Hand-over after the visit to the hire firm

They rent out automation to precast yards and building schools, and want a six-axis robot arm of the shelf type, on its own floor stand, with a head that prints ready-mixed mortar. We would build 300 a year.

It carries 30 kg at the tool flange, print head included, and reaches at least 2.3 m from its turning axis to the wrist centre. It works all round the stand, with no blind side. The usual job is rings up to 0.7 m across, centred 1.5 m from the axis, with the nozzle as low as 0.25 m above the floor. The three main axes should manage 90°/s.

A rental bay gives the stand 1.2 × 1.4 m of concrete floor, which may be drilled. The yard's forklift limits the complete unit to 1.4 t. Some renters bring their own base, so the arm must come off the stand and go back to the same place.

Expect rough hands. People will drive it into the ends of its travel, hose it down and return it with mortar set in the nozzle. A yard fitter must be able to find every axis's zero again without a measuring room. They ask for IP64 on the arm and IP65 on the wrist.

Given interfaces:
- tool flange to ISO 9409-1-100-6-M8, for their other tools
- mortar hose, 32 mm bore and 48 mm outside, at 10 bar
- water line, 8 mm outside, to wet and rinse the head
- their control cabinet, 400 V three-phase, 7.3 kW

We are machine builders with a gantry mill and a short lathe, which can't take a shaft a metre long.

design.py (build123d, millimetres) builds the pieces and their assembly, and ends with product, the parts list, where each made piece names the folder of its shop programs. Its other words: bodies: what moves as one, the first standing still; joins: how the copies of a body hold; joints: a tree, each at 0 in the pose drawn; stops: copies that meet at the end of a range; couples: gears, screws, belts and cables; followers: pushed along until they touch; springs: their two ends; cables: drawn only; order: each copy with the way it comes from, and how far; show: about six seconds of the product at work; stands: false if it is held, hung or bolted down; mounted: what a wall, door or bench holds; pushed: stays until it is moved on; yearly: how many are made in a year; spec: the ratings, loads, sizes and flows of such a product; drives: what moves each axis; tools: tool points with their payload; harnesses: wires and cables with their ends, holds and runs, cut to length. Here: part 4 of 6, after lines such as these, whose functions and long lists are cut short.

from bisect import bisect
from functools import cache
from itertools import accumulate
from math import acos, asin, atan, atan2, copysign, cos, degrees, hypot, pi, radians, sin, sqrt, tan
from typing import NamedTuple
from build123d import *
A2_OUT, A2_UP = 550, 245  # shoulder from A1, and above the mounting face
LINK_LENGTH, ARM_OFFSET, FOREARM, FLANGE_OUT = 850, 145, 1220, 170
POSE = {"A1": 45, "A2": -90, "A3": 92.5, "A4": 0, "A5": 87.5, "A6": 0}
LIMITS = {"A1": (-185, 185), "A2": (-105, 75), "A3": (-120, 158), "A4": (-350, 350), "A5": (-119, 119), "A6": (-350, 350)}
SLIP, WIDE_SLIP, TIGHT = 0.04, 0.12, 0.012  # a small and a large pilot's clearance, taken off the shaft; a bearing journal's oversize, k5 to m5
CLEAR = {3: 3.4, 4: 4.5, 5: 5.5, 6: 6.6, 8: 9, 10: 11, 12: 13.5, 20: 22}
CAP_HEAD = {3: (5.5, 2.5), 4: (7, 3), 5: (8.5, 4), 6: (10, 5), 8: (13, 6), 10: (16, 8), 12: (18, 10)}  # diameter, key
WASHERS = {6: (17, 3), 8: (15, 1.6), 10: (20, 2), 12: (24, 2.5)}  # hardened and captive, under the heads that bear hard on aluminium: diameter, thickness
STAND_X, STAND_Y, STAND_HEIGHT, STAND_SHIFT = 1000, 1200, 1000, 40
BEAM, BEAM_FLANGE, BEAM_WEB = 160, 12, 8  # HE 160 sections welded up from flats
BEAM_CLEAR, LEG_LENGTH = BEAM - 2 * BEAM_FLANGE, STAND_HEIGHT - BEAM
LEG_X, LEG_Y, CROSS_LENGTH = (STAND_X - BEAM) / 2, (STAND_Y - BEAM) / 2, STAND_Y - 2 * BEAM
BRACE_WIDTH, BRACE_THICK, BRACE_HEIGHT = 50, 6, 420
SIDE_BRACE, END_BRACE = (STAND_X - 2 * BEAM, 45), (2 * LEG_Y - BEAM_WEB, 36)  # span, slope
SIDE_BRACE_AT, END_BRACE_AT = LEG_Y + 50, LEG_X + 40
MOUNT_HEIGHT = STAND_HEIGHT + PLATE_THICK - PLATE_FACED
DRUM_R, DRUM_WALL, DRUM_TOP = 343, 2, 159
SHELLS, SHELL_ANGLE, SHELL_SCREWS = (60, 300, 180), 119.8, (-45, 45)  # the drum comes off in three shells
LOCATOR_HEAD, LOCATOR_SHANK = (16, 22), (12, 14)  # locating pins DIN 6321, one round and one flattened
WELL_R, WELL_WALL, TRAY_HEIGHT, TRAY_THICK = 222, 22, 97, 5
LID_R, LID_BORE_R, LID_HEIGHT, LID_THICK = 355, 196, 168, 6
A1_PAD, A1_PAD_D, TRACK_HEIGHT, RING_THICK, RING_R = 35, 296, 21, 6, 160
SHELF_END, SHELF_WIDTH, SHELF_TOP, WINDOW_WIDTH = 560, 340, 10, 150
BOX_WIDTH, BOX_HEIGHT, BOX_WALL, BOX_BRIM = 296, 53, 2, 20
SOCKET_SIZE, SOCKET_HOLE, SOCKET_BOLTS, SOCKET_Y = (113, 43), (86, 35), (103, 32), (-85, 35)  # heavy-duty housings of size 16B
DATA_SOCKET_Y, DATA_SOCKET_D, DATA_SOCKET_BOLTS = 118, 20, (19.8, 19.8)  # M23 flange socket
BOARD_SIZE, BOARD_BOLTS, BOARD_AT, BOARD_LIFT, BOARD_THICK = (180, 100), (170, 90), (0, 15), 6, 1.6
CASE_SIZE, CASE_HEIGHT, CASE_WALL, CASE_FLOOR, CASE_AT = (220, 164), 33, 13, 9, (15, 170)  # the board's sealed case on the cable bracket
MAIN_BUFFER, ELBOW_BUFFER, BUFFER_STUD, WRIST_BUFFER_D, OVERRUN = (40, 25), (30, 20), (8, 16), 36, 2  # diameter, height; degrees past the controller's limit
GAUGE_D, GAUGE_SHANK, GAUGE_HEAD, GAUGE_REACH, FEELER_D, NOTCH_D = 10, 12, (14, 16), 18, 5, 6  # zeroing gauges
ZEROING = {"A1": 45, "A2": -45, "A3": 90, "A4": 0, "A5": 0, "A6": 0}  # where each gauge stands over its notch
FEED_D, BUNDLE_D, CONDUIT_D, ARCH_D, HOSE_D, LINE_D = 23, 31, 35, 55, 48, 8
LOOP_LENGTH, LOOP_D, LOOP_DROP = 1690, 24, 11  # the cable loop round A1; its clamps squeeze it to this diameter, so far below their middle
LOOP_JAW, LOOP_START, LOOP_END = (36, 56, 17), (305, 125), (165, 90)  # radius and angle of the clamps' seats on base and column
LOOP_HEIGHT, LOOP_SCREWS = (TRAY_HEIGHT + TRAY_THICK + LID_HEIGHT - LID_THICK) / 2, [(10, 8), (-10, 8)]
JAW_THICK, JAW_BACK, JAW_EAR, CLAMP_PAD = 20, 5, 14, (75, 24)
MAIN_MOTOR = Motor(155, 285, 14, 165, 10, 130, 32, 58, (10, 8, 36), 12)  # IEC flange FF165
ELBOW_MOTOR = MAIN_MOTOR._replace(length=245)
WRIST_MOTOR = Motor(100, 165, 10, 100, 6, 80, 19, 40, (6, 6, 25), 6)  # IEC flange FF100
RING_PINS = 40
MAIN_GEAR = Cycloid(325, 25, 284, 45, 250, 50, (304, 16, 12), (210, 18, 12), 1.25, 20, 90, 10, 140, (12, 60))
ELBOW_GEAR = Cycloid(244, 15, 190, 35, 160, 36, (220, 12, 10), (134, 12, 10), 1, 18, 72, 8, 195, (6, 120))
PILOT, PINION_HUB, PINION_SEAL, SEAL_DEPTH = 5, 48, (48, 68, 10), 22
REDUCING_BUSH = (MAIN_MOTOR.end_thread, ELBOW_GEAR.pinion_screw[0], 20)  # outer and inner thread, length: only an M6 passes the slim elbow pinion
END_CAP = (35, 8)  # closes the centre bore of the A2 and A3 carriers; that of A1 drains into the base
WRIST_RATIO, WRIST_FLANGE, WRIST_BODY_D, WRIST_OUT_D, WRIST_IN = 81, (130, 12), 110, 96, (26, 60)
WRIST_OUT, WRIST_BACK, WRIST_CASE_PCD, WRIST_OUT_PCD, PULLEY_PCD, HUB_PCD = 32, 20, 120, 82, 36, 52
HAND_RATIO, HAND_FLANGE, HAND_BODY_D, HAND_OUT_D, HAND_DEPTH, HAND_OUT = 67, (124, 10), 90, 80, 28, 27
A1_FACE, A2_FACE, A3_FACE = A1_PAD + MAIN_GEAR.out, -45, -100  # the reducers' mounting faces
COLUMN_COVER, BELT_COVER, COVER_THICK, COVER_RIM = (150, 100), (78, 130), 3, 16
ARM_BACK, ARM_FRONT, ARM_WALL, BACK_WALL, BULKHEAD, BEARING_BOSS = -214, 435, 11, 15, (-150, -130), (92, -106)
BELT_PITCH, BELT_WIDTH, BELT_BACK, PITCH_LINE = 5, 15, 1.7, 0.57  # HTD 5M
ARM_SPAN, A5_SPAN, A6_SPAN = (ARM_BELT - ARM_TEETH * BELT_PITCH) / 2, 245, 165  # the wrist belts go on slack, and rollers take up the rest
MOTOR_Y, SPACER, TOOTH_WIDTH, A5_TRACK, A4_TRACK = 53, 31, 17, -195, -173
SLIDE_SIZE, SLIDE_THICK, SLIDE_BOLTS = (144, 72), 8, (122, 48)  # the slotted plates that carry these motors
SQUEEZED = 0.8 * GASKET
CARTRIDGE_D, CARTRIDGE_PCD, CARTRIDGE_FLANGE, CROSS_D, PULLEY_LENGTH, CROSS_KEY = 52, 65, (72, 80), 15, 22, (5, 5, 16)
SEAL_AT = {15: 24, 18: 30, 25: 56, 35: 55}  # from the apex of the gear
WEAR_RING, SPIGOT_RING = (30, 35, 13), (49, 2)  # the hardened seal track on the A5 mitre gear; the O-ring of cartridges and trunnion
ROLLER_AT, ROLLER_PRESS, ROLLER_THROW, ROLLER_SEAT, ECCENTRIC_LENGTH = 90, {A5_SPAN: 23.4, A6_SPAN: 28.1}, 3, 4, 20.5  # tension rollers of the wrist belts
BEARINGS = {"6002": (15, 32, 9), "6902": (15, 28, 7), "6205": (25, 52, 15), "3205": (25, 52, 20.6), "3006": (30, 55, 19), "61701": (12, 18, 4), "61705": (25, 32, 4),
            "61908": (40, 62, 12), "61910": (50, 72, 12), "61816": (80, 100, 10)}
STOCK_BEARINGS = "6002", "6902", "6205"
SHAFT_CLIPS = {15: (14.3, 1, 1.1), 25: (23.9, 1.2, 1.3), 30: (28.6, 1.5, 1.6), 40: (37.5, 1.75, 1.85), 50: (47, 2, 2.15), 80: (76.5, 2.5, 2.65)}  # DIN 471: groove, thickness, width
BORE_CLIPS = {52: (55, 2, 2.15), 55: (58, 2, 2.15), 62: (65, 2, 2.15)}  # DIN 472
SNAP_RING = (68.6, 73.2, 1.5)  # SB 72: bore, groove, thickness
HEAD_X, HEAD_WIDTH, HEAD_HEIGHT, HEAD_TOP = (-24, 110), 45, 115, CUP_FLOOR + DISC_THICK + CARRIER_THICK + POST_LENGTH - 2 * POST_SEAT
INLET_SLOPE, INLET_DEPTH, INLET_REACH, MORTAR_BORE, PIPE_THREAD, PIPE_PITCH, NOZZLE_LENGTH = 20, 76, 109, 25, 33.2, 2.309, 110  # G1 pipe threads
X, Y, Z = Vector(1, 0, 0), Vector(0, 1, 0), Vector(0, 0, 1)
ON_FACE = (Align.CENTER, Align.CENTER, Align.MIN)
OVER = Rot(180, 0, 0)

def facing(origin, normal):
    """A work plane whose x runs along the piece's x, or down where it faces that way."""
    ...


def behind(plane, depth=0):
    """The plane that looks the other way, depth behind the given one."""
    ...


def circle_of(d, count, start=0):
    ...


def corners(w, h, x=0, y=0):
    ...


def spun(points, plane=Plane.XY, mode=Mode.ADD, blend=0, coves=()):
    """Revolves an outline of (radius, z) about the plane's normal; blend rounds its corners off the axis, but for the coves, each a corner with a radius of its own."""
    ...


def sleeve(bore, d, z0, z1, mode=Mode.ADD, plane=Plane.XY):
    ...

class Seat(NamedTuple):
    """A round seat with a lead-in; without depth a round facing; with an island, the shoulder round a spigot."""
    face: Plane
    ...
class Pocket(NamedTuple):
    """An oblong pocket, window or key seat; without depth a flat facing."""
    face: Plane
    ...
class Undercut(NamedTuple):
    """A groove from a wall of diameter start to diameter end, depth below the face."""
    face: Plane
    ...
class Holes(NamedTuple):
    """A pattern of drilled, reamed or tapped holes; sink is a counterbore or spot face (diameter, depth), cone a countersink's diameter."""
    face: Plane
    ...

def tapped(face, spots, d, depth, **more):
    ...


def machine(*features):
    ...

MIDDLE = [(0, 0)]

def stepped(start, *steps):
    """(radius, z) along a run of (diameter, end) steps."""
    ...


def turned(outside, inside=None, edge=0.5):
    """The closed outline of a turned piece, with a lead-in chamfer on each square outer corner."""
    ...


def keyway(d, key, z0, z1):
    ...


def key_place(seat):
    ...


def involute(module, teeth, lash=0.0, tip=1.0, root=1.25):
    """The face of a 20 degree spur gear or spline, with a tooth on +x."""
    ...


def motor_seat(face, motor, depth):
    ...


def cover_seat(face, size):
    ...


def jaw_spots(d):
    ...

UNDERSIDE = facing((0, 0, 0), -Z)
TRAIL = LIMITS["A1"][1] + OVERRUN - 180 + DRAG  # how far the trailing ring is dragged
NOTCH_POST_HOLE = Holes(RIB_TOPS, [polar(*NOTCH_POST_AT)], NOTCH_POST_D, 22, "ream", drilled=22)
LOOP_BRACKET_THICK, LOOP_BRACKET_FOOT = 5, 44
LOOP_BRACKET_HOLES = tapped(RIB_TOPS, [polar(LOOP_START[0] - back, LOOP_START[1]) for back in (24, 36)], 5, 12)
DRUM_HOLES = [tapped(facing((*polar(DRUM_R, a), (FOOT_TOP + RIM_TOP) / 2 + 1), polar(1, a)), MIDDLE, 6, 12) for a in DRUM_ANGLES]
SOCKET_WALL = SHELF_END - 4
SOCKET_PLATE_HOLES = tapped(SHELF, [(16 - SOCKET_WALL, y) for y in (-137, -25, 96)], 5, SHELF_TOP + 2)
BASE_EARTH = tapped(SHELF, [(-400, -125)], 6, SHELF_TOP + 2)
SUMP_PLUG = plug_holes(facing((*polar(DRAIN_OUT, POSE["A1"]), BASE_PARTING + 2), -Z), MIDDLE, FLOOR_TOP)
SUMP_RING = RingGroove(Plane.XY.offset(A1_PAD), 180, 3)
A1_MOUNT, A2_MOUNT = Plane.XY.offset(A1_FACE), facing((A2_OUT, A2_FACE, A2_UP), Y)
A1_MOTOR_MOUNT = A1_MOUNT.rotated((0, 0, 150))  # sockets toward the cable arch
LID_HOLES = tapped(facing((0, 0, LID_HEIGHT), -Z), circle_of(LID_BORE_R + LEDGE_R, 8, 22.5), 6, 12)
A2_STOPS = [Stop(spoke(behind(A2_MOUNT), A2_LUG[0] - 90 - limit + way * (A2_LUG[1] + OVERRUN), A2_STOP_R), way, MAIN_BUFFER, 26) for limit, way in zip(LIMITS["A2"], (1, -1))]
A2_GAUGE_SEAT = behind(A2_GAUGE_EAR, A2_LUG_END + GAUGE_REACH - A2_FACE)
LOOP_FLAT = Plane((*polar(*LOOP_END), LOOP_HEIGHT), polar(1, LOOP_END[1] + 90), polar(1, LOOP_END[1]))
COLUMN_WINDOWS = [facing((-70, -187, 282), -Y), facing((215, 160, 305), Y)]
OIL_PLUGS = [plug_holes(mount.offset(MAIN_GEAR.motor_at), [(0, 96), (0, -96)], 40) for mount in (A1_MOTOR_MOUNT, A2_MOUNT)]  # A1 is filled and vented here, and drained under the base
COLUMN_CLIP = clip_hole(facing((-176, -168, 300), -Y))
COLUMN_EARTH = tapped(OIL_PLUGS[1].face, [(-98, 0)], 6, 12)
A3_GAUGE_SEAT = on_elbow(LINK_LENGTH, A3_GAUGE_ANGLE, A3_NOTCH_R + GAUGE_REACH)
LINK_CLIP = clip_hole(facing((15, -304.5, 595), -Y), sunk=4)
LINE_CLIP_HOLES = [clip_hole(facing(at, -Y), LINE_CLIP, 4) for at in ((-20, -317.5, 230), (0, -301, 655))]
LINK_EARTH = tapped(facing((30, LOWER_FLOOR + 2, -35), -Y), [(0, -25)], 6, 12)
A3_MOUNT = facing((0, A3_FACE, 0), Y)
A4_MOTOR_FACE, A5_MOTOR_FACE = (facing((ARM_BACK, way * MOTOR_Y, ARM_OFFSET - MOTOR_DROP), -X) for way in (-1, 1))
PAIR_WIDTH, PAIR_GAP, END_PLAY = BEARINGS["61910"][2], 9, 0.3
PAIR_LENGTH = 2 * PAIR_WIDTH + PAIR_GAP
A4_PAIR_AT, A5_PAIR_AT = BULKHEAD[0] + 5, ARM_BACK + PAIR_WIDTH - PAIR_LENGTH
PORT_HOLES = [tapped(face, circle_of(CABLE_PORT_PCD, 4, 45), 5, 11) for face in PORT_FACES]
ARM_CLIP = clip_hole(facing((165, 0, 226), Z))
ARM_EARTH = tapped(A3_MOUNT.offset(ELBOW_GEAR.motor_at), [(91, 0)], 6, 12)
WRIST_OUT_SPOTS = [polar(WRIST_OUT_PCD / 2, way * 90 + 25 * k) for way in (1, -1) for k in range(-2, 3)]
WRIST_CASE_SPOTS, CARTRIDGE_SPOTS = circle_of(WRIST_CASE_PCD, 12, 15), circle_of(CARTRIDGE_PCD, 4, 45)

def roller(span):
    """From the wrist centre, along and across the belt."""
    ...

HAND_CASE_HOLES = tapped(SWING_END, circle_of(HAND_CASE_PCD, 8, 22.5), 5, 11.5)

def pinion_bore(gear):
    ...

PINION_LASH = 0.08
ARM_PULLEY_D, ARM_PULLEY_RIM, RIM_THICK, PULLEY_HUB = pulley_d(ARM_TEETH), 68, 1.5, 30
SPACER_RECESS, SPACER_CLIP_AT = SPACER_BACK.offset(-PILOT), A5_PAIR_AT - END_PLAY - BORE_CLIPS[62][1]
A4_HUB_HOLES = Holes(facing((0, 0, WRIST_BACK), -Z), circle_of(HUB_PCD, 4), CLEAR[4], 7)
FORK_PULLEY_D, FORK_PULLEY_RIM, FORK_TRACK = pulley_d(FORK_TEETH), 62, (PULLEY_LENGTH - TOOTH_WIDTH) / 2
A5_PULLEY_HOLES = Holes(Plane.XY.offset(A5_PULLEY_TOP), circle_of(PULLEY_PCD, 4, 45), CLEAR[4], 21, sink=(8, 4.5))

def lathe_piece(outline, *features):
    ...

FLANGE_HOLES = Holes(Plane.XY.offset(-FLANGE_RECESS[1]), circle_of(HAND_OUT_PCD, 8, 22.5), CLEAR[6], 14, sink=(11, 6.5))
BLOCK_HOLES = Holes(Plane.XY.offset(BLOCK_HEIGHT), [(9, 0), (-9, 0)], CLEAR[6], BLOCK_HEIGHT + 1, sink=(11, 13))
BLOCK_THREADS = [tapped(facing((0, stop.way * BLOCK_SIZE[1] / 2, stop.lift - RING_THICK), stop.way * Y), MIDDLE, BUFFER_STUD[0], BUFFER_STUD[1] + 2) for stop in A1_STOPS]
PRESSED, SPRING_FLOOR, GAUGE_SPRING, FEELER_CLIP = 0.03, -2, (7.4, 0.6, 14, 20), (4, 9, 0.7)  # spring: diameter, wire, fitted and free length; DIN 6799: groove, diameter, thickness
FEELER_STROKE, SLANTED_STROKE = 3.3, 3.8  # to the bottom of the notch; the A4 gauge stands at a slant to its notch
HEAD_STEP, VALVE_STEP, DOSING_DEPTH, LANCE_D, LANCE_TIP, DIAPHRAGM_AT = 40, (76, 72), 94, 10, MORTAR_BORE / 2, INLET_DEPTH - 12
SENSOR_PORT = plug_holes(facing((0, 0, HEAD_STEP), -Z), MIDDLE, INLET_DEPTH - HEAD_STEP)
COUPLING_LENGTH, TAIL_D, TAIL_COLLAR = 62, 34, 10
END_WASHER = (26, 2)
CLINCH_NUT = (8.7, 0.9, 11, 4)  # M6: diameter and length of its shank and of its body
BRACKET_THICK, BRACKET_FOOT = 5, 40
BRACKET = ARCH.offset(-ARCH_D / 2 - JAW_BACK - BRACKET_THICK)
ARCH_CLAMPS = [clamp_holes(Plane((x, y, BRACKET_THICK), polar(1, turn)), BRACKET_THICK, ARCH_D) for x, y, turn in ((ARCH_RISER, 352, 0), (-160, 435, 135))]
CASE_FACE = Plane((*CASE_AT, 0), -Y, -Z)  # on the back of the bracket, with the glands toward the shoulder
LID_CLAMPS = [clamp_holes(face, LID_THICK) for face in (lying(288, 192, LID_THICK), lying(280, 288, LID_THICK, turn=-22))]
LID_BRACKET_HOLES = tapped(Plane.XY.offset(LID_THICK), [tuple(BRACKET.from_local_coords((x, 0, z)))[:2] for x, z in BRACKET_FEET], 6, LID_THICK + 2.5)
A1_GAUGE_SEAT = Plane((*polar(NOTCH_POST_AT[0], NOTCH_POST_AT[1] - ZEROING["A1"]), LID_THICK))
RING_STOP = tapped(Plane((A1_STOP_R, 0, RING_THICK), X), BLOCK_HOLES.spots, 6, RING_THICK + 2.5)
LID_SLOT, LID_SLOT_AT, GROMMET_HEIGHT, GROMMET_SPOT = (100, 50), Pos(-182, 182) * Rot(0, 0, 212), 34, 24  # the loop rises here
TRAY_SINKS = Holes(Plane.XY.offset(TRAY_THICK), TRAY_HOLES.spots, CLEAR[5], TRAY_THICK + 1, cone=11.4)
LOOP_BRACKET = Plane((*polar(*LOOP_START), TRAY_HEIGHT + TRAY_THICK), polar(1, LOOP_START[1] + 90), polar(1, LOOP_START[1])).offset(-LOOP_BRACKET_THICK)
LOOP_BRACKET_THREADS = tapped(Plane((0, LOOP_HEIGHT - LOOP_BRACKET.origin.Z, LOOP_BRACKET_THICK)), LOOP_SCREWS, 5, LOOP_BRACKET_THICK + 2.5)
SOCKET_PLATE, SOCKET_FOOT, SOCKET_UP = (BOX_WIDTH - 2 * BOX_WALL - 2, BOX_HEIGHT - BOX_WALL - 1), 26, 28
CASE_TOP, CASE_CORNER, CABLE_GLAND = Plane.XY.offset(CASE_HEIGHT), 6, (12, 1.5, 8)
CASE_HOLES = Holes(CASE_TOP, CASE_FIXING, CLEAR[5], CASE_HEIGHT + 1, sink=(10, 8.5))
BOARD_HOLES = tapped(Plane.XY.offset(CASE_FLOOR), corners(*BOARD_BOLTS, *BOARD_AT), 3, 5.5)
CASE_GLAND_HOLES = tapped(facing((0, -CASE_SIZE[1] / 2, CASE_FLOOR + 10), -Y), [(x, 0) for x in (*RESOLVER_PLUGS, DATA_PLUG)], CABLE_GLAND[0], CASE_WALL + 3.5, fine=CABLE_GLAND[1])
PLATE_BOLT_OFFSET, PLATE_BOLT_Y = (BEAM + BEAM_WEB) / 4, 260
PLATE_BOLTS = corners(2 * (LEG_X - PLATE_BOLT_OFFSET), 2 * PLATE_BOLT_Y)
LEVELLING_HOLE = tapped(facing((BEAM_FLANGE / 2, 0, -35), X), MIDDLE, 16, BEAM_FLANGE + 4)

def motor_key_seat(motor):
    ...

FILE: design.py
# ================================================================ bought: reducers with their own output bearings
def crank_spots(gear):
    return circle_of(gear.module * (gear.sun + gear.planet), 3)


def case_holes(gear):
    pcd, count, m = gear.case_bolts
    return Holes(facing((0, 0, -gear.flange), -Z), circle_of(pcd, count, 180 / count), CLEAR[m], gear.flange)


def carrier_holes(gear):
    return tapped(facing((0, 0, -gear.out), -Z), circle_of(*gear.out_bolts[:2]), gear.out_bolts[2], 24)


O_RING_AT, O_RING_CORD, CRANK_D = 14, 3, 24


def make_reducer_case(gear):
    bore = gear.out_d + 0.06
    outline = turned(stepped(7 - gear.out, (gear.body_d - 4, -gear.flange), (gear.flange_d, 0), (gear.body_d - WIDE_SLIP, gear.depth)),
                     stepped(7 - gear.out, (bore, -10.05), (bore + 12, 8.05), (bore, gear.depth)), 1)
    return lathe_piece(outline, case_holes(gear), Undercut(Plane.XY.offset(O_RING_AT + 2), gear.body_d + 1, gear.body_d - 5, 0, 4))


def make_reducer_carrier(gear):
    d = gear.out_d - SLIP
    with BuildPart() as carrier:
        spun(turned(stepped(-gear.out, (gear.out_d - WIDE_SLIP, 6 - gear.out), (d, -10), (d + 12, 8), (d, gear.depth)), stepped(-gear.out, (END_CAP[0], gear.depth)), 1))
        for spot in crank_spots(gear):
            spun([(0, -10), *stepped(-10, (CRANK_D + 0.06, 4.95), (CRANK_D + 8.06, 20.05), (CRANK_D + 0.06, gear.depth)), (0, gear.depth)], Plane(spot), Mode.SUBTRACT)
        for way in circle_of(2, 3, 60 - 180 / gear.out_bolts[1]):  # the oil's ways between the carrier's pillars
            machine(Holes(facing(Vector(way) * d / 2 + Z * (15 - gear.out), way), MIDDLE, 8, d / 2 - 10, over=1))
        machine(carrier_holes(gear))
    return carrier.part


def make_reducer_crank(gear):
    with BuildPart() as crank:
        spun(turned(stepped(-9.9, (CRANK_D, 5), (CRANK_D + 8, 20), (CRANK_D, gear.depth + 4))))
        extrude(Plane.XY.offset(gear.depth + 1.2) * involute(gear.module, gear.planet, PINION_LASH), gear.width)
    return crank.part


WRIST_CASE_HOLES = Holes(Plane.XY.offset(WRIST_FLANGE[1]), WRIST_CASE_SPOTS, CLEAR[5], WRIST_FLANGE[1])
WRIST_OUT_HOLES = Holes(Plane.XY.offset(WRIST_BACK - 2), WRIST_OUT_SPOTS, CLEAR[6], WRIST_OUT + WRIST_BACK, sink=(11, 9))
WRIST_IN_HOLES = [tapped(Plane.XY.offset(WRIST_BACK), holes.spots, 4, 12) for holes in (A4_HUB_HOLES, A5_PULLEY_HOLES)]


def make_wrist_reducer_case():
    start, bore = 4 - WRIST_OUT, WRIST_OUT_D + 0.06
    return lathe_piece(turned(stepped(start, (WRIST_BODY_D - SLIP, 0), WRIST_FLANGE, (WRIST_BODY_D - 2, WRIST_BACK - 2)),
                              stepped(start, (bore, -14.05), (bore + 6, 0.05), (bore, WRIST_BACK - 2))), WRIST_CASE_HOLES)


def make_wrist_reducer_output():
    d, bore = WRIST_OUT_D - SLIP, WRIST_IN[1] + 0.06
    return lathe_piece(turned(stepped(-WRIST_OUT, (d, -14), (d + 6, 0), (d, WRIST_BACK - 2)),
                              stepped(-WRIST_OUT, (WRIST_IN[0] + 4, 4 - WRIST_OUT), (bore, -14.05), (bore + 6, 0.05), (bore, WRIST_BACK - 2))), WRIST_OUT_HOLES)


def make_wrist_reducer_input():
    d = WRIST_IN[1] - SLIP
    return lathe_piece(turned(stepped(5 - WRIST_OUT, (d, -14), (d + 6, 0), (d, WRIST_BACK)), stepped(5 - WRIST_OUT, (WRIST_IN[0], WRIST_BACK))), *WRIST_IN_HOLES)


HAND_FLANGE_HOLES = Holes(Plane.XY.offset(HAND_FLANGE[1]), HAND_CASE_HOLES.spots, CLEAR[5], HAND_FLANGE[1])
HAND_OUT_HOLES, HAND_IN_D = tapped(Plane.XY.offset(HAND_OUT), FLANGE_HOLES.spots, 6, 12), 30


def make_hand_reducer_case():
    bore = HAND_OUT_D + 0.06
    return lathe_piece(turned(stepped(-HAND_DEPTH, (HAND_BODY_D - SLIP, 0), HAND_FLANGE, (HAND_BODY_D + 8, HAND_OUT - 4)),
                              stepped(-HAND_DEPTH, (bore, 1.95), (bore + 6, 14.05), (bore, HAND_OUT - 4))), HAND_FLANGE_HOLES)


def make_hand_reducer_output():
    d, bore = HAND_OUT_D - SLIP, HAND_IN_D + 0.06
    return lathe_piece(turned(stepped(-HAND_DEPTH, (d, 2), (d + 6, 14), (d, HAND_OUT)), stepped(-HAND_DEPTH, (bore, -20.05), (bore + 6, -7.95), (bore, 0), (0, HAND_OUT))), HAND_OUT_HOLES)


def make_hand_reducer_input():
    with BuildPart() as eccentric:
        spun(turned(stepped(-HAND_DEPTH, (HAND_IN_D, -20), (HAND_IN_D + 6, -8), (HAND_IN_D, -1)), stepped(-HAND_DEPTH, (CROSS_D + SLIP, -1))))
        keyway(CROSS_D, CROSS_KEY, -HAND_DEPTH, 0)
    return eccentric.part


# ================================================================ bought: bearings, seals, belts, fittings and fasteners
def ring(bore, d, width, edge=0.3):
    return lathe_piece(turned(stepped(0, (d, width)), stepped(0, (bore, width)), edge))


def raceway(size, play):
    bore, d, width = BEARINGS[size]
    land, balls = (bore + share * (d - bore) + 2 * play for share in (0.32, 0.7))
    if size in STOCK_BEARINGS:
        return stepped(0, (land, width))
    return stepped(0, (land, width / 4 - play), (balls, 3 * width / 4 + play), (land, width))


def make_inner_ring(size):
    bore, _, width = BEARINGS[size]
    return lathe_piece([*raceway(size, 0), (bore / 2, width), (bore / 2, 0)])


def make_outer_ring(size):
    _, d, width = BEARINGS[size]
    return lathe_piece([*raceway(size, 0.03), (d / 2, width), (d / 2, 0)])


def split_ring(bore, d, thick):
    with BuildPart() as clip:
        sleeve(bore, d, 0, thick)
        Box(d, 4, 10, align=(Align.MIN, Align.CENTER, Align.CENTER), mode=Mode.SUBTRACT)
    return clip.part


def make_circlip(d, in_bore=False):
    groove, thick, _ = (BORE_CLIPS if in_bore else SHAFT_CLIPS)[d]
    return split_ring(d - 6, groove, thick) if in_bore else split_ring(groove, d + 5, thick)


def make_shaft_seal(track, d, width, oversize=0):
    """Its open side, on z = 0, faces the lubricant."""
    section = (0, 0.2), (0.1, 0), (0.3, 0), (0.3, 0.8), (0.8, 0.8), (0.8, 0), (1, 0), (1, 1), (0.1, 1), (0, 0.3)
    return lathe_piece([((track + out * (d + oversize - track)) / 2, high * width) for out, high in section])


O_RINGS = {"Main": (MAIN_GEAR.body_d - 5, O_RING_CORD), "Elbow": (ELBOW_GEAR.body_d - 5, O_RING_CORD), "Sump": (SUMP_RING.bore, SUMP_RING.cord), "Spigot": SPIGOT_RING}


def make_o_ring(bore, cord):
    with BuildPart() as seal:
        Torus((bore + cord) / 2, cord / 2)
    return seal.part


def make_end_cap():
    d, width = END_CAP
    return lathe_piece(turned(stepped(0, END_CAP), stepped(0, (0, 2), (d - 4, width))))


BUSH_THREAD = tapped(Plane.XY, MIDDLE, *REDUCING_BUSH[1:])


def make_reducing_bush():
    d, bore, length = REDUCING_BUSH
    with BuildPart() as bush:
        spun(turned(stepped(-length, (d, 0)), stepped(-length, (bore, 0))))
        Box(2 * d, 1.6, 3, mode=Mode.SUBTRACT)
    return bush.part


def make_arm_belt():
    """From a pulley on the origin to one on +x."""
    with BuildPart() as belt:
        with BuildSketch(Plane.XY.offset((TOOTH_WIDTH - BELT_WIDTH) / 2)):
            with Locations((ARM_SPAN / 2, 0)):
                SlotCenterToCenter(ARM_SPAN, ARM_PULLEY_D + 2 * BELT_BACK)
                SlotCenterToCenter(ARM_SPAN, ARM_PULLEY_D, mode=Mode.SUBTRACT)
        extrude(amount=BELT_WIDTH)
    return belt.part


def make_wrist_belt(span):
    """The tension roller presses on the back of one strand."""
    near, far, idler = Vector(0, 0), Vector(span, 0), roller(span)
    apart = idler.Y + ROLLER_PRESS[span]
    a, b = ((idler - hub).normalized().rotate(Axis.Z, way * degrees(acos(apart / (idler - hub).length))) for hub, way in ((near, 1), (far, -1)))
    with BuildPart() as belt:
        with BuildSketch(Plane.XY.offset((TOOTH_WIDTH - BELT_WIDTH) / 2)):
            for r, mode in ((FORK_PULLEY_D / 2 + BELT_BACK, Mode.ADD), (FORK_PULLEY_D / 2, Mode.SUBTRACT)):
                on, middle, off = (idler - way * (apart - r) for way in (a, (a + b).normalized(), b))
                with BuildLine():
                    ThreePointArc(-Y * r, -X * r, a * r)
                    Line(a * r, on)
                    ThreePointArc(on, middle, off)
                    Line(off, far + b * r)
                    ThreePointArc(far + b * r, far + X * r, far - Y * r)
                    Line(far - Y * r, -Y * r)
                make_face(mode=mode)
        extrude(amount=BELT_WIDTH)
    return belt.part


def make_key(width, height, length):
    with BuildPart() as key:
        with BuildSketch():
            SlotOverall(length, width)
        extrude(amount=height)
    return key.part


def hex_socket(key, top, depth):
    with BuildSketch(Plane.XY.offset(top), mode=Mode.PRIVATE) as hexagon:
        RegularPolygon(key / 2, 6, major_radius=False)
    extrude(hexagon.sketch, -depth, mode=Mode.SUBTRACT)


def make_screw(standard, m, length):
    shank = [(0, -length), (m / 2 - 0.12 * min(m, 5), -length), (m / 2, 0.12 * min(m, 5) - length), (m / 2, 0)]
    with BuildPart() as screw:
        if standard == "ISO4762":
            r, key = CAP_HEAD[m][0] / 2, CAP_HEAD[m][1]
            spun([*shank, (r, 0), (r, 0.9 * m), (0.9 * r, m), (0, m)])
            hex_socket(key, m, 0.55 * m)
        elif standard == "ISO7380":
            r = {5: 4.75, 6: 5.25}[m]
            spun([*shank, (r, 0), (r, 0.08 * m), (0.9 * r, 0.22 * m), (0.7 * r, 0.41 * m), (0.45 * r, 0.55 * m), (0, 0.55 * m)])
            hex_socket(m - 2, 0.55 * m, 0.33 * m)
        elif standard == "ISO10642":
            spun([*shank[:3], (m / 2, -0.62 * m), (1.12 * m, 0), (0, 0)])
            hex_socket(m - 2, 0, 0.38 * m)
        elif standard == "ISO4026":
            spun([*shank, (0, 0)])
            hex_socket(m / 2, 0, 0.45 * m)
        else:
            spun([*shank, (0, 0)])
            with BuildSketch():
                RegularPolygon(0.75 * m, 6, major_radius=False)
            extrude(amount=0.625 * m)
    return screw.part


def make_sems_screw(m, length):
    """A cap screw with a captive washer; z = 0 is the washer's underside."""
    d, thick = WASHERS[m]
    with BuildPart() as screw:
        add(Pos(0, 0, thick) * make_screw("ISO4762", m, length))
        Cylinder(d / 2, thick, align=ON_FACE)
    return screw.part


def make_screw_plug():
    with BuildPart() as plug:
        spun(turned(stepped(-12, (16, 0), (21, 3))))
        hex_socket(8, 3, 7)
    return plug.part


def make_taper_plug(d):
    with BuildPart() as plug:
        spun(turned(stepped(-8, (d, 0))))
        hex_socket(d / 2, 0, 4)
    return plug.part


def make_dowel(d, length):
    return lathe_piece(turned(stepped(0, (d, length)), edge=d / 10))


def make_locating_pin(flattened=False):
    (d, height), (shank, sunk) = LOCATOR_HEAD, LOCATOR_SHANK
    with BuildPart() as pin:
        spun(turned([*stepped(-sunk, (shank + 0.02, 0), (d - 0.02, height - 5)), (d / 2 - 2, height)]))
        if flattened:  # to two lands on y, so that it doesn't bind along x
            with BuildSketch():
                Rectangle(2 * d, 2 * d)
                Polygon((d / 3, 0), (2, d / 2), (-2, d / 2), (-d / 3, 0), (-2, -d / 2), (2, -d / 2), align=None, mode=Mode.SUBTRACT)
            extrude(amount=height, mode=Mode.SUBTRACT)
    return pin.part


def make_buffer(size):
    return lathe_piece(turned(stepped(-BUFFER_STUD[1], (BUFFER_STUD[0], 0), size), edge=0.8))


def make_retaining_washer():
    groove, d, thick = FEELER_CLIP
    with BuildPart() as washer:
        sleeve(groove, d, 0, thick)
        Box(d, 0.84 * groove, 10, align=(Align.MIN, Align.CENTER, Align.CENTER), mode=Mode.SUBTRACT)
    return washer.part


def make_clinch_nut():
    shank, sunk, d, height = CLINCH_NUT
    return lathe_piece([*stepped(-sunk, (shank, 0), (d, height)), (3, height), (3, -sunk)])


def make_edge_guard():
    """A slit cap, which lines the lid's slot and closes round the bundle."""
    with BuildPart() as guard:
        with BuildSketch(Plane.XY.offset(-1.5), Plane.XY.offset(LID_THICK)):
            SlotOverall(LID_SLOT[0] + 8, LID_SLOT[1] + 8)
        extrude(amount=1.5)
        with BuildSketch():
            SlotOverall(*LID_SLOT)
        extrude(amount=GROMMET_HEIGHT + 3)
        with BuildSketch(Plane.XY.offset(GROMMET_HEIGHT - 3)):
            SlotOverall(LID_SLOT[0] - 5, LID_SLOT[1] - 5)
        extrude(amount=-2 * GROMMET_HEIGHT, mode=Mode.SUBTRACT)
        machine(Holes(Plane.XY.offset(GROMMET_HEIGHT + 3), [(GROMMET_SPOT, 0)], LOOP_D, 7))
    return guard.part


LOOP_JAW_HOLES = Holes(UNDERSIDE, [(x, -y) for x, y in LOOP_SCREWS], CLEAR[5], LOOP_JAW[2], sink=(9, 7))


def make_loop_jaw():
    with BuildPart() as jaw:
        with BuildSketch():
            RectangleRounded(*LOOP_JAW[:2], 1)
        extrude(amount=LOOP_JAW[2])
        with Locations((0, -LOOP_DROP, LOOP_JAW[2])):
            Cylinder(LOOP_D / 2, LOOP_JAW[0], rotation=(0, 90, 0), mode=Mode.SUBTRACT)
        machine(LOOP_JAW_HOLES)
    return jaw.part


CABLE_GLAND_LENGTH, SIGNAL_CABLE_D = 20, 5.4


def make_cable_gland():
    with BuildPart() as gland:
        spun(turned(stepped(-CABLE_GLAND[2], (CABLE_GLAND[0], CABLE_GLAND_LENGTH)), edge=1))
        with BuildSketch(Plane.XY, Plane.XY.offset(10)):
            RegularPolygon(7, 6, major_radius=False)
        extrude(amount=6)
        machine(Holes(Plane.XY.offset(CABLE_GLAND_LENGTH), MIDDLE, SIGNAL_CABLE_D + 0.2, 30))
    return gland.part


def make_hose_ferrule():
    return lathe_piece(turned(stepped(TAIL_COLLAR, (HOSE_D + 4, TAIL_COLLAR + 44)), stepped(TAIL_COLLAR, (TAIL_D, TAIL_COLLAR + 2), (HOSE_D, TAIL_COLLAR + 44)), 0.3))


def make_clamp_jaw(d):
    with BuildPart() as jaw:
        with BuildSketch():
            RectangleRounded(d + 2 * JAW_EAR, JAW_THICK, 3)
        extrude(amount=d / 2 + JAW_BACK)
        with Locations((0, 0, d / 2 + JAW_BACK)):
            Cylinder(d / 2, JAW_THICK, rotation=(90, 0, 0), mode=Mode.SUBTRACT)
        machine(jaw_holes(d))
    return jaw.part


def jaw_holes(d):
    return Holes(UNDERSIDE, jaw_spots(d), CLEAR[6], d, sink=(11, {FEED_D: 9, BUNDLE_D: 7, CONDUIT_D: 11, ARCH_D: 8.5}[d]))


GLAND_FLANGE, GLAND_LENGTH = 6, 30
GLAND_HOLES = Holes(Plane.XY.offset(GLAND_FLANGE), PORT_HOLES[0].spots, CLEAR[5], GLAND_FLANGE)


def make_conduit_gland():
    return lathe_piece(turned(stepped(0, (78, GLAND_FLANGE), (54, GLAND_LENGTH)), stepped(0, (CONDUIT_D, GLAND_LENGTH)), 1.5), GLAND_HOLES)


def make_clip(size):
    (m, length), (flats, collar), d = size.stud, size.collar, 1.2 * size.hose + 2
    with BuildPart() as clip:
        spun(turned(stepped(-length, (m, size.height - size.hose / 2 - 0.7))))
        with BuildSketch():
            RegularPolygon(flats / 2, 6, major_radius=False)
        extrude(amount=collar)
        sleeve(size.hose + 0.4, d, -size.width / 2, size.width / 2, plane=facing((0, 0, size.height), X))
    return clip.part


SOCKET_HOLES, SOCKET_BACK = tapped(UNDERSIDE, corners(*SOCKET_BOLTS), 4, 7), -14


def make_panel_socket():
    with BuildPart() as socket:
        for size, height in ((SOCKET_SIZE, 7), ((93, SOCKET_SIZE[1] - 1), 29), ((SOCKET_HOLE[0] - 1, SOCKET_HOLE[1] - 1), SOCKET_BACK)):
            with BuildSketch():
                RectangleRounded(*size, 3)
            extrude(amount=height)
        machine(Pocket(Plane.XY.offset(29), (85, 34), 14, 2), SOCKET_HOLES)
    return socket.part


DATA_SOCKET_HOLES = tapped(UNDERSIDE, corners(*DATA_SOCKET_BOLTS), 3, 4)


def make_data_socket():
    with BuildPart() as socket:
        with BuildSketch():
            RectangleRounded(26, 26, 3)
        extrude(amount=4)
        spun(turned(stepped(SOCKET_BACK, (DATA_SOCKET_D, 2), (23, 22))))
        machine(Seat(Plane.XY.offset(22), 19, 12), DATA_SOCKET_HOLES)
    return socket.part


def make_pressure_gauge():
    """Its long nose brings the diaphragm level with the wall of the mortar passage."""
    return lathe_piece(turned(stepped(HEAD_STEP - DIAPHRAGM_AT, (SENSOR_PORT.pilot[0] - SLIP, -12), (16, 0), (27, 10), (18, 16), (36, 32))))


COUPLING_THREAD = tapped(Plane.XY.offset(COUPLING_LENGTH), MIDDLE, PIPE_THREAD, 18, fine=PIPE_PITCH, drilled=18.5)


def make_mortar_coupling():
    """Both halves, locked by two cam levers; the hose's half swivels on its seal"""
    with BuildPart() as coupling:
        spun(turned(stepped(-18, (PIPE_THREAD, 0), (36, 14), (40, 33), (58, COUPLING_LENGTH)), edge=1.5))
        with BuildSketch():
            RegularPolygon(20.8, 6)
        extrude(amount=12)
        with Locations((0, 0, 39)):
            Box(14, 76, 12)
        with Locations((0, 35, 58), (0, -35, 58)):
            Box(10, 6, 48)
        machine(COUPLING_THREAD, Holes(COUPLING_THREAD.face, MIDDLE, MORTAR_BORE, 2 * COUPLING_LENGTH))
    return coupling.part


VALVE_AT, VALVE_LENGTH = 27, 52


def make_dosing_valve():
    """Its lance ends level with the wall of the mortar passage, with the non-return valve in the tip; its body swivels on the hexagon of the lance."""
    with BuildPart() as valve:
        spun(turned(stepped(LANCE_TIP - VALVE_STEP[0], (LANCE_D - SLIP, -12), (16, 0), (20, VALVE_AT), (10, VALVE_LENGTH))))
        with BuildSketch():
            RegularPolygon(11, 6, major_radius=False)
        extrude(amount=10)
        spun(turned(stepped(-15, (30, 30), (24, 50)), edge=2), facing((0, 0, VALVE_AT), -X))
    return valve.part


# ================================================================ where the links stand
STAND = Pos(0, STAND_SHIFT, 0)
COLUMN = Pos(0, 0, MOUNT_HEIGHT)
BASE = COLUMN * Rot(0, 0, -POSE["A1"])
LID, TRAY = COLUMN * Pos(0, 0, LID_HEIGHT - LID_THICK), BASE * Pos(0, 0, TRAY_HEIGHT)
PANEL = BASE * Plane((BOX_WALL - SOCKET_WALL, 0, SHELF_TOP), -Y, -X).location
*SOCKETS, DATA_SOCKET = (PANEL * Pos(-y, SOCKET_UP, BOX_WALL) for y in (*SOCKET_Y, DATA_SOCKET_Y))
CASE = COLUMN * BRACKET.location * CASE_FACE.location
LOOP_SEATS = BASE * LOOP_BRACKET.location * LOOP_BRACKET_THREADS.face.location, COLUMN * LOOP_FLAT.location
LID_SEATS, ARCH_SEATS = ([frame * holes.face.location for holes in clamps] for frame, clamps in ((LID, LID_CLAMPS), (COLUMN * BRACKET.location, ARCH_CLAMPS)))
LINK = COLUMN * Pos(A2_OUT, 0, A2_UP) * Rot(0, POSE["A2"] + 90, 0)
ARM = LINK * Pos(0, 0, LINK_LENGTH) * Rot(0, POSE["A3"] - 90, 0)
FORK = ARM * Pos(FOREARM, 0, ARM_OFFSET)
SWING = FORK * Rot(0, POSE["A5"] + 90, 0)
TOOL = SWING * Pos(0, 0, FLANGE_OUT)
HEAD = TOOL * Pos(0, 0, HEAD_TOP)
EARTH_POINTS = ("stand", BASE, BASE_EARTH, -X), ("column", COLUMN, COLUMN_EARTH, -X), ("arm", ARM, ARM_EARTH, X), ("link arm", LINK, LINK_EARTH, Z)  # with the way that each wire leaves
HOSE_CLIPS = [frame * hole.places()[0] * Rot(0, 0, turn) for frame, hole, turn in ((COLUMN, COLUMN_CLIP, 20), (LINK, LINK_CLIP, 146), (ARM, ARM_CLIP, 0))]
LINE_CLIPS = [LINK * hole.places()[0] * Rot(0, 0, 90) for hole in LINE_CLIP_HOLES]


def along(x):
    """On the forearm's line, x from A3, with z toward the wrist."""
    return ARM * Pos(x, 0, ARM_OFFSET) * Rot(0, 90, 0)


def up(place, z):
    return place * Pos(0, 0, z)


def xyz(vector):
    return [round(c, 6) for c in vector]


def spot(place, x=0, y=0, z=0):
    return xyz((place * Pos(x, y, z)).position)


def heading(place, way=Z):
    return xyz((place * Pos(way)).position - place.position)

MOTORS = {"A1": (MAIN_MOTOR, COLUMN * behind(A1_MOTOR_MOUNT.offset(MAIN_GEAR.motor_at)).location),
          "A2": (MAIN_MOTOR, COLUMN * behind(A2_MOUNT.offset(MAIN_GEAR.motor_at)).location * Rot(0, 0, 180)),
          "A3": (ELBOW_MOTOR, ARM * behind(A3_MOUNT.offset(ELBOW_GEAR.motor_at)).location * Rot(0, 0, 90)),
          "A4": (WRIST_MOTOR, ARM * behind(A4_MOTOR_FACE, -SLIDE_THICK).location),
          "A5": (WRIST_MOTOR, ARM * behind(A5_MOTOR_FACE, -SLIDE_THICK).location * Rot(0, 0, -90)),
          "A6": (WRIST_MOTOR, along(ARM_BACK - SPACER))}


# ================================================================ assembly: each step lists its copies, with their places and their body
# Screws are of class 10.9, torqued, with thread locker; those that carry the arm have hardened washers on the aluminium.
# Plugs, pipe threads, screws that reach into a sealed room and the seams of the connector box get sealant.
# Shaft seals and m6 dowels are pressed in by their own oversize; those in housings are drawn at their bores' size
# The three main reducers run in oil and the mitre gears in fluid grease, behind lip seals and O-rings; wrist reducers, splines and the trailing ring are greased.
PLACES, BODIES, JOINS, JOINTS, COUPLES, STOPS, SPRINGS, SCREWS, SHUT = {}, {"stand": []}, [], [], [], [], [], {}, []
CAP, SEMS, BUTTON, SUNK, HEX, GRUB = "Cap screw", "Sems screw", "Button screw", "Countersunk screw", "Hex bolt", "Set screw"
STANDARD = {CAP: "ISO4762", SEMS: "ISO10644", BUTTON: "ISO7380", SUNK: "ISO10642", HEX: "ISO4017", GRUB: "ISO4026"}
SIZE_NAME = {MAIN_MOTOR: "Main", ELBOW_MOTOR: "Elbow", WRIST_MOTOR: "Wrist", MAIN_GEAR: "Main", ELBOW_GEAR: "Elbow"}


def copies(name, body, *places):
    listed = PLACES.setdefault(name, [])
    names = [f"{name}-{len(listed) + k + 1}" for k in range(len(places))]
    listed += places
    BODIES.setdefault(body, []).extend(names)
    return names


def placed(name, piece):
    return [place * piece for place in PLACES[name]]


def last(name):
    return f"{name}-{len(PLACES[name])}"


def join(a, b, how):
    JOINS.append([last(a), last(b), how])
    return []


def step(names, place, travel, way=Z):
    return [{"put": names, "from": heading(place, way), "travel": travel}]


def first(name, body, *places):
    return [{"put": copies(name, body, *places)}]


def put(name, body, places, travel, way=Z):
    """Copies that come in from the side to which their own axis points."""
    places = places if isinstance(places, list) else [places]
    return step(copies(name, body, *places), places[0], travel, way)


def group(name, steps, place, travel, way=Z):
    return [{"group": name, "steps": steps}, *step(["@" + name], place, travel, way)]


def screws(kind, m, length, body, frame, holes=None, lift=0):
    name = f"{kind} M{m}x{length}"
    SCREWS[name] = STANDARD[kind], m, length
    return put(name, body, [frame * place for place in holes.places(lift)] if holes else frame, length + 2)


def washers(name, body, frame, holes):
    """Each slides in toward the middle of the bolt circle."""
    return [{"put": copies(name, body, frame * place), "path": [heading(frame, 3 * Z), heading(frame, 350 * Vector(at).normalized())]} for at, place in zip(holes.spots, holes.places())]


def singly(steps):
    return [{**s, "put": [copy]} for s in steps for copy in s["put"]]


def hinge(name, on, place, moves=None, **more):
    span = {"range": [limit - POSE[name] for limit in LIMITS[name]]} if name in LIMITS else {}
    JOINTS.append({"name": name, "type": "hinge", "on": on, "moves": moves or name, "at": spot(place), "axis": heading(place), **span, **more})


def couple(follows, drive, ratio, follower, driver, **more):
    COUPLES.append({"follows": follows, "drive": drive, "between": [follower, driver], **({"ratio": ratio} if ratio else {}), **more})


def rings(size, turning, housing, place, travel, way=Z):
    return step(copies(f"Inner ring {size}", turning, place) + copies(f"Outer ring {size}", housing, place), place, travel, way)


def bearing(size, shaft, turning, housing, place, travel, way=Z):
    return rings(size, turning, housing, place, travel, way) + join(f"Inner ring {size}", shaft, "press")


def lip_seal(track, holder, body, apex, travel, way=Z):
    return put(f"Shaft seal {track}", body, up(apex, SEAL_AT[track]), travel, way) + join(f"Shaft seal {track}", holder, "press")


def o_ring(name, body, place):
    return [{"put": copies(name, body, place), "in_place": "opened"}]


def buffers(name, body, frame, threads):
    return [s for thread in threads for s in put(name, body, frame * thread.face.location, BUFFER_STUD[1] + 2)]


NOTCHED = {"A1": "Notch post", "A2": "Link arm", "A3": "Arm housing", "A4": "Fork", "A5": "Swing housing", "A6": "Tool flange"}


def gauge(axis, holder, body, seat, stroke=FEELER_STROKE):
    """With the axis at its zeroing angle, the pin slides from its retaining washer down to the bottom of the notch."""
    pin, turn = f"{axis} gauge pin", ZEROING[axis] - POSE[axis]
    steps = [*first("Gauge cartridge", body, seat), *put("Gauge spring", body, up(seat, SPRING_FLOOR), 20), *put("Gauge pin", pin, seat, 35),
             *put("Retaining washer", pin, up(seat, -GAUGE_SHANK - FEELER_CLIP[2]), 10, -X)]
    JOINTS.append({"name": pin, "type": "slide", "on": body, "moves": pin, "at": spot(seat), "axis": heading(seat, -Z), "range": [0, stroke], **({"after": {axis: turn}} if turn else {})})
    STOPS.extend([{"joint": pin, "at": 0, "between": [last("Retaining washer"), last("Gauge cartridge")]}, {"joint": pin, "at": stroke, "between": [last("Gauge pin"), f"{NOTCHED[axis]}-1"]}])
    SPRINGS.append({"copy": last("Gauge spring"), "from": [body, spot(seat, z=SPRING_FLOOR)], "to": [pin, spot(seat, z=SPRING_FLOOR + GAUGE_SPRING[2])]})
    return group(f"{axis} gauge", steps, seat, 40) + join("Gauge cartridge", holder, "press")


def shut(name, body, seat, top, holes, m, length):
    """Two jaws, which are screwed together round the laid harness."""
    steps = put(name, body, seat, 20) + put(name, body, top, 20, -Z) + screws(CAP, m, length, body, top, holes)
    SHUT.append((seat, {"by": steps[0]["put"][0], "after": steps[-1]["put"][-1]}))
    return steps


def clamp(body, seat, length, d=CONDUIT_D):
    return shut(f"Clamp jaw {d}", body, seat, up(seat, d + 2 * JAW_BACK) * OVER, jaw_holes(d), 6, length)


def loop_clamp(body, seat):
    return shut("Loop clamp jaw", body, seat, up(seat, 2 * LOOP_JAW[2]) * Rot(0, 180, 0), LOOP_JAW_HOLES, 5, 35)


def clinch_nuts(sheet, body, frame, holes):
    return [s for place in holes.places(-holes.depth) for s in put("Clinch nut", body, frame * place * OVER, 5) + join("Clinch nut", sheet, "press")]


def covered(name, body, frame, face, size):
    return put(name, body, frame * face.location, 20) + screws(BUTTON, 5, 12, body, frame, cover_seat(face, size)[1], COVER_THICK)


def drum_shell(name, k, *path):
    place = BASE * Rot(0, 0, SHELLS[k])
    return [{"put": copies(name, "stand", place), "path": [heading(place, move) for move in path]},
            *(s for holes in DRUM_HOLES[2 * k:2 * k + 2] for s in screws(BUTTON, 6, 12, "stand", BASE, holes, DRUM_WALL))]


def key(size, body, frame, seat):
    return put("Key {}x{}x{}".format(*size), body, frame * key_place(seat), 8)


def end_screw(body, place):
    return put("End washer", body, place, 25) + screws(BUTTON, 6, 16, body, up(place, END_WASHER[1]))


def servo(axis, body, shaft):
    """A motor with its key; shaft is the place of its rotor."""
    (motor, place), rotor = MOTORS[axis], f"{axis} rotor"
    name = f"{SIZE_NAME[motor]} motor"
    unit = [copy for part in ("stator", "brake", "resolver") for copy in copies(f"{name} {part}", body, place)] + copies(f"{name} rotor", rotor, shaft)
    return [{"put": unit}, *key(motor.key, rotor, shaft, motor_key_seat(motor))]


def motor_screws(axis, body, length):
    motor, place = MOTORS[axis]
    return screws(SEMS if motor == WRIST_MOTOR else CAP, motor.bolt, length, body, place, motor_seat(UNDERSIDE, motor, 0)[1], motor.flange)


def cycloid_ratio(gear):
    return 1 + RING_PINS * gear.planet / gear.sun


def main_drive(axis, gear, housing, driven, case, carrier, sense):
    """Reducer, seal, pinion and motor of A1, A2 or A3; sense is the way that the carrier turns in the case."""
    size, rotor, (pcd, count, m) = SIZE_NAME[gear], f"{axis} rotor", gear.case_bolts
    unit = copies(f"{size} reducer case", housing, case) + copies(f"{size} reducer carrier", driven, carrier)
    for k, at in enumerate(crank_spots(gear)):
        crank, angle = f"{axis} crank {k + 1}", 120 * k
        place = carrier * Pos(*at) * Rot(0, 0, angle + 180 + (angle * gear.sun + 180) / gear.planet)
        unit += copies(f"{size} reducer crank", crank, place)
        hinge(crank, driven, place)
        couple(crank, axis, -sense * RING_PINS, unit[-1], unit[sense > 0], unit=True)
    reducer = [{"put": unit}, *o_ring(f"{size} O-ring", housing, up(case, O_RING_AT))]
    if axis != "A1":
        reducer += put("End cap", driven, up(carrier, -gear.out), 12, -Z) + join("End cap", f"{size} reducer carrier", "press")
    motor = servo(axis, housing, up(carrier, gear.motor_at) * OVER)
    if gear.pinion_screw[0] != MAIN_MOTOR.end_thread:
        motor += put("Reducing bush", rotor, up(carrier, pinion_bore(gear)[0] + 0.5) * OVER, 25)
    steps = [*group(f"{axis} reducer", reducer, case, 90, -Z),
             *screws(CAP, m, gear.flange + 20, housing, case, case_holes(gear)),
             *put("Shaft seal", housing, up(case, gear.motor_at - SEAL_DEPTH), 25),
             *group(f"{axis} motor", [*motor, *put(f"{size} pinion", rotor, carrier, 60, -Z), *screws(CAP, *gear.pinion_screw, rotor, up(carrier, gear.depth) * OVER)], case, 350),
             *motor_screws(axis, housing, 30)]
    hinge(rotor, housing, case)
    couple(rotor, crank, -cycloid_ratio(gear) / RING_PINS, last(f"{size} pinion"), unit[-1], planet=True)
    return steps


def pedestal():
    legs, level = corners(2 * LEG_X, 2 * LEG_Y), STAND_HEIGHT - BEAM / 2
    sides, flanges = (1, -1), ((BEAM_FLANGE - BEAM) / 2, (BEAM - BEAM_FLANGE) / 2)
    lengthwise = lambda z: [STAND * Pos(0, way * LEG_Y, level + z) * Rot(0, 90, 0) for way in sides]
    crosswise = lambda z, *ways: [STAND * Plane((way * LEG_X, 0, level + z), Z, -Y if way > 0 else Y).location for way in ways]
    side_braces = lambda k: [STAND * Pos(0, way * (SIDE_BRACE_AT + k * BRACE_THICK), BRACE_HEIGHT) * Rot(0, 0, 180 * k) * Rot(0, SIDE_BRACE[1] - 90, 0) for way in sides]
    end_braces = lambda k: [STAND * Pos(way * (END_BRACE_AT + k * BRACE_THICK), 0, BRACE_HEIGHT) * Rot(0, 0, 90 + 180 * k) * Rot(0, END_BRACE[1] - 90, 0) for way in sides]
    steps = first("Leg web", "stand", *(STAND * Pos(x, y, LEG_LENGTH / 2) for x, y in legs))

    def weld(name, places, onto, count=1, way=Z):
        """Each flat is welded to the nearest copies of another."""
        names = copies(name, "stand", *places)
        steps.extend(step(names, STAND, 900, way))
        for copy, place in zip(names, places):
            nearest = sorted(range(len(PLACES[onto])), key=lambda k: (PLACES[onto][k].position - place.position).length)
            JOINS.extend([copy, f"{onto}-{k + 1}", "weld"] for k in nearest[:count])
    weld("Leg flange", [STAND * Pos(x + out, y, LEG_LENGTH / 2) for x, y in legs for out in flanges], "Leg web")
    weld("Foot plate", [STAND * Pos(x, y - copysign(PLATE_BOLT_OFFSET, y), BEAM_FLANGE / 2) * Rot(0, copysign(90, x), 0) for x, y in legs], "Leg flange", 2)
    for k in range(2):
        weld("Side brace", side_braces(k), "Leg flange", 2)
        weld("End brace", end_braces(k), "Leg web", 2)
    weld("Beam flange", lengthwise(flanges[0]), "Leg flange", 4)
    weld("Beam web", lengthwise(0), "Beam flange")
    weld("Beam rib", [STAND * Pos(x + out, y + way * (BEAM + BEAM_WEB) / 4, level) for x, y in legs for out in flanges for way in sides], "Beam web")
    weld("Cross flange", crosswise(flanges[0], -1, 0, 1), "Beam flange", 2)
    weld("Cross web", crosswise(0, -1, 0, 1), "Beam web", 2)
    weld("Beam flange", lengthwise(flanges[1]), "Beam web")
    weld("Middle flange", crosswise(flanges[1], 0), "Cross web")
    weld("Top flange", crosswise(flanges[1], -1, 1), "Cross web")
    JOINS.extend([f"Cross web-{k}", f"Cross flange-{k}", "weld"] for k in (1, 2, 3))
    plate = Pos(0, 0, STAND_HEIGHT)
    bolts = screws(HEX, 20, 35, "stand", [STAND * plate * Pos(x, y, -BEAM_FLANGE) * OVER for x, y in PLATE_BOLTS])[0]["put"]
    levellers = screws(HEX, 16, 30, "stand", [Pos(*spot(foot * LEVELLING_HOLE.face.location)[:2], 30) for foot in PLACES["Foot plate"]])[0]["put"]
    return [*steps, *({"put": [bolt], "path": [[0, 0, 32], [0, copysign(100, -y), 0], [copysign(200, x), 0, 0]]} for bolt, (x, y) in zip(levellers, legs)), *put("Adapter plate", "stand", plate, 50),
            *({"put": [bolt], "path": [[0, 0, -40], [copysign(150, -x), 0, 0], [0, 0, -BEAM], [0, copysign(500, y), 0]]} for bolt, (x, y) in zip(bolts, PLATE_BOLTS))]


def base_frame():
    ring = up(BASE, TRACK_HEIGHT)
    hinge("trailing ring", "stand", ring, range=[-TRAIL, TRAIL])
    block = ring * RING_STOP.face.location
    trailer = [*first("Trailing ring", "trailing ring", ring), *put("Trailing block", "trailing ring", block, 20), *screws(CAP, 6, 50, "trailing ring", block, BLOCK_HOLES),
               *buffers("Buffer", "trailing ring", block, BLOCK_THREADS)]
    panel = [*first("Socket plate", "stand", PANEL), *put("Panel socket", "stand", SOCKETS[0], 20), *put("Arm socket", "stand", SOCKETS[1], 20),
             *(s for socket in SOCKETS for s in screws(CAP, 4, 8, "stand", socket, SOCKET_HOLES, BOX_WALL)),
             *put("Data socket", "stand", DATA_SOCKET, 20), *screws(CAP, 3, 6, "stand", DATA_SOCKET, DATA_SOCKET_HOLES, BOX_WALL)]
    return [*first("Base", "stand", BASE), *group("trailing stop", trailer, ring, 90),
            *put("Sump O-ring", "stand", up(BASE, A1_PAD - SUMP_RING.depth + SUMP_RING.cord / 2), 20), *put("Screw plug", "stand", BASE * SUMP_PLUG.places()[0], 15),
            *put("Cable tray", "stand", TRAY, 20), *screws(SUNK, 5, 16, "stand", TRAY, TRAY_SINKS, -0.1),
            *put("Notch post", "stand", BASE * NOTCH_POST_HOLE.places()[0], 30), *join("Notch post", "Base", "press"),
            *put("Loop bracket", "stand", BASE * LOOP_BRACKET.location, 20, Y), *screws(CAP, 5, 20, "stand", BASE, LOOP_BRACKET_HOLES, TRAY_THICK + LOOP_BRACKET_THICK),
            *group("socket plate", panel, BASE, 40), *screws(BUTTON, 5, 10, "stand", BASE, SOCKET_PLATE_HOLES, BOX_WALL),
            *drum_shell("Drum shell", 0, X * 200)]  # this shell lies under the shoulder; in service A1 is turned to free it


def board_case(body):
    steps = [*first("Board case", body, CASE), *singly(put("Cable gland", body, [CASE * place for place in CASE_GLAND_HOLES.places()], 10)),
             *put("Board spacer", body, [CASE * place for place in BOARD_HOLES.places()], 10), *put("Resolver board", body, CASE * Pos(*BOARD_AT, CASE_FLOOR + BOARD_LIFT), 20),
             *screws(CAP, 3, 12, body, CASE, BOARD_HOLES, BOARD_LIFT + BOARD_THICK)]
    return group("board case", steps, CASE, 20) + screws(CAP, 5, 30, body, CASE, CASE_HOLES)


def rotating_column():
    body, bracket, a1, a2 = "column", COLUMN * BRACKET.location, COLUMN * A1_MOUNT.location, COLUMN * A2_MOUNT.location
    hinge("A1", "stand", a1, body)
    hinge("A2", body, a2, "link arm")
    lid = [*first("Drum lid", body, LID), *gauge("A1", "Drum lid", body, LID * A1_GAUGE_SEAT.location)]
    arch = [*first("Cable bracket", body, bracket), *(s for holes in ARCH_CLAMPS for s in clinch_nuts("Cable bracket", body, bracket, holes))]
    return [*first("Column", body, COLUMN), *gauge("A2", "Column", body, COLUMN * A2_GAUGE_SEAT.location), *buffers("Buffer", body, COLUMN, [stop.thread for stop in A2_STOPS]),
            *main_drive("A1", MAIN_GEAR, body, "stand", a1, BASE * A1_MOUNT.location, -1), *join("Shaft seal", "Column", "press"),
            *main_drive("A2", MAIN_GEAR, body, "link arm", a2, LINK * facing((0, A2_FACE, 0), Y).location, 1), *join("Shaft seal", "Column", "press"),
            *(s for holes in OIL_PLUGS for s in put("Screw plug", body, [COLUMN * place for place in holes.places()], 15)),
            *(s for face in COLUMN_WINDOWS for s in put("Column gasket", body, COLUMN * face.location, 20) + covered("Column cover", body, COLUMN, face.offset(SQUEEZED), COLUMN_COVER)), *put("Hose clip", body, HOSE_CLIPS[0], 15),
            *group("lid", lid, LID, 150, -Z), *screws(BUTTON, 6, 16, body, COLUMN, LID_HOLES, LID_THICK),
            *group("cable bracket", arch, LID, 30), *screws(BUTTON, 6, 10, body, LID, LID_BRACKET_HOLES, BRACKET_THICK), *board_case(body)]


def link_arm():
    body = "link arm"
    return [*first("Link arm", body, LINK), *gauge("A3", "Link arm", body, LINK * A3_GAUGE_SEAT.location), *put("Hose clip", body, HOSE_CLIPS[1], 15), *put("Line clip", body, LINE_CLIPS, 15)]


def tube_pulleys(body):
    """The A4 pulley goes into the bulkhead on its bearings; the A5 pulley comes with the motor spacer, in which it runs."""
    line = along(0)
    a4 = [*first("A4 tube pulley", "A4 tube", line), *bearing("61910", "A4 tube pulley", "A4 tube", body, along(A4_PAIR_AT), 45), *put("Spacer ring 50", "A4 tube", along(A4_PAIR_AT + PAIR_WIDTH), 35),
          *bearing("61910", "A4 tube pulley", "A4 tube", body, along(A4_PAIR_AT + PAIR_WIDTH + PAIR_GAP), 25), *put("Circlip 50", "A4 tube", along(A4_PAIR_AT + PAIR_LENGTH), 12)]
    a5 = [*first("Motor spacer", body, along(ARM_BACK)), *rings("61908", "A5 tube", body, along(A5_PAIR_AT + PAIR_WIDTH + PAIR_GAP), 50, -Z),
          *put("A5 tube pulley", "A5 tube", line, 50), *join("Inner ring 61908", "A5 tube pulley", "press"), *put("Spacer ring 40", "A5 tube", along(A5_PAIR_AT + PAIR_WIDTH), 40, -Z),
          *bearing("61908", "A5 tube pulley", "A5 tube", body, along(A5_PAIR_AT), 30, -Z), *put("Circlip 40", "A5 tube", along(A5_PAIR_AT - SHAFT_CLIPS[40][1]), 15, -Z),
          *put("Bore circlip 62", body, along(SPACER_CLIP_AT), 15, -Z)]
    return [*group("A4 pulley", a4, line, 120, -Z), *put("Snap ring", body, along(A4_PAIR_AT - END_PLAY - SNAP_RING[2]), 80, -Z), *group("A5 pulley", a5, line, 70, -Z)]
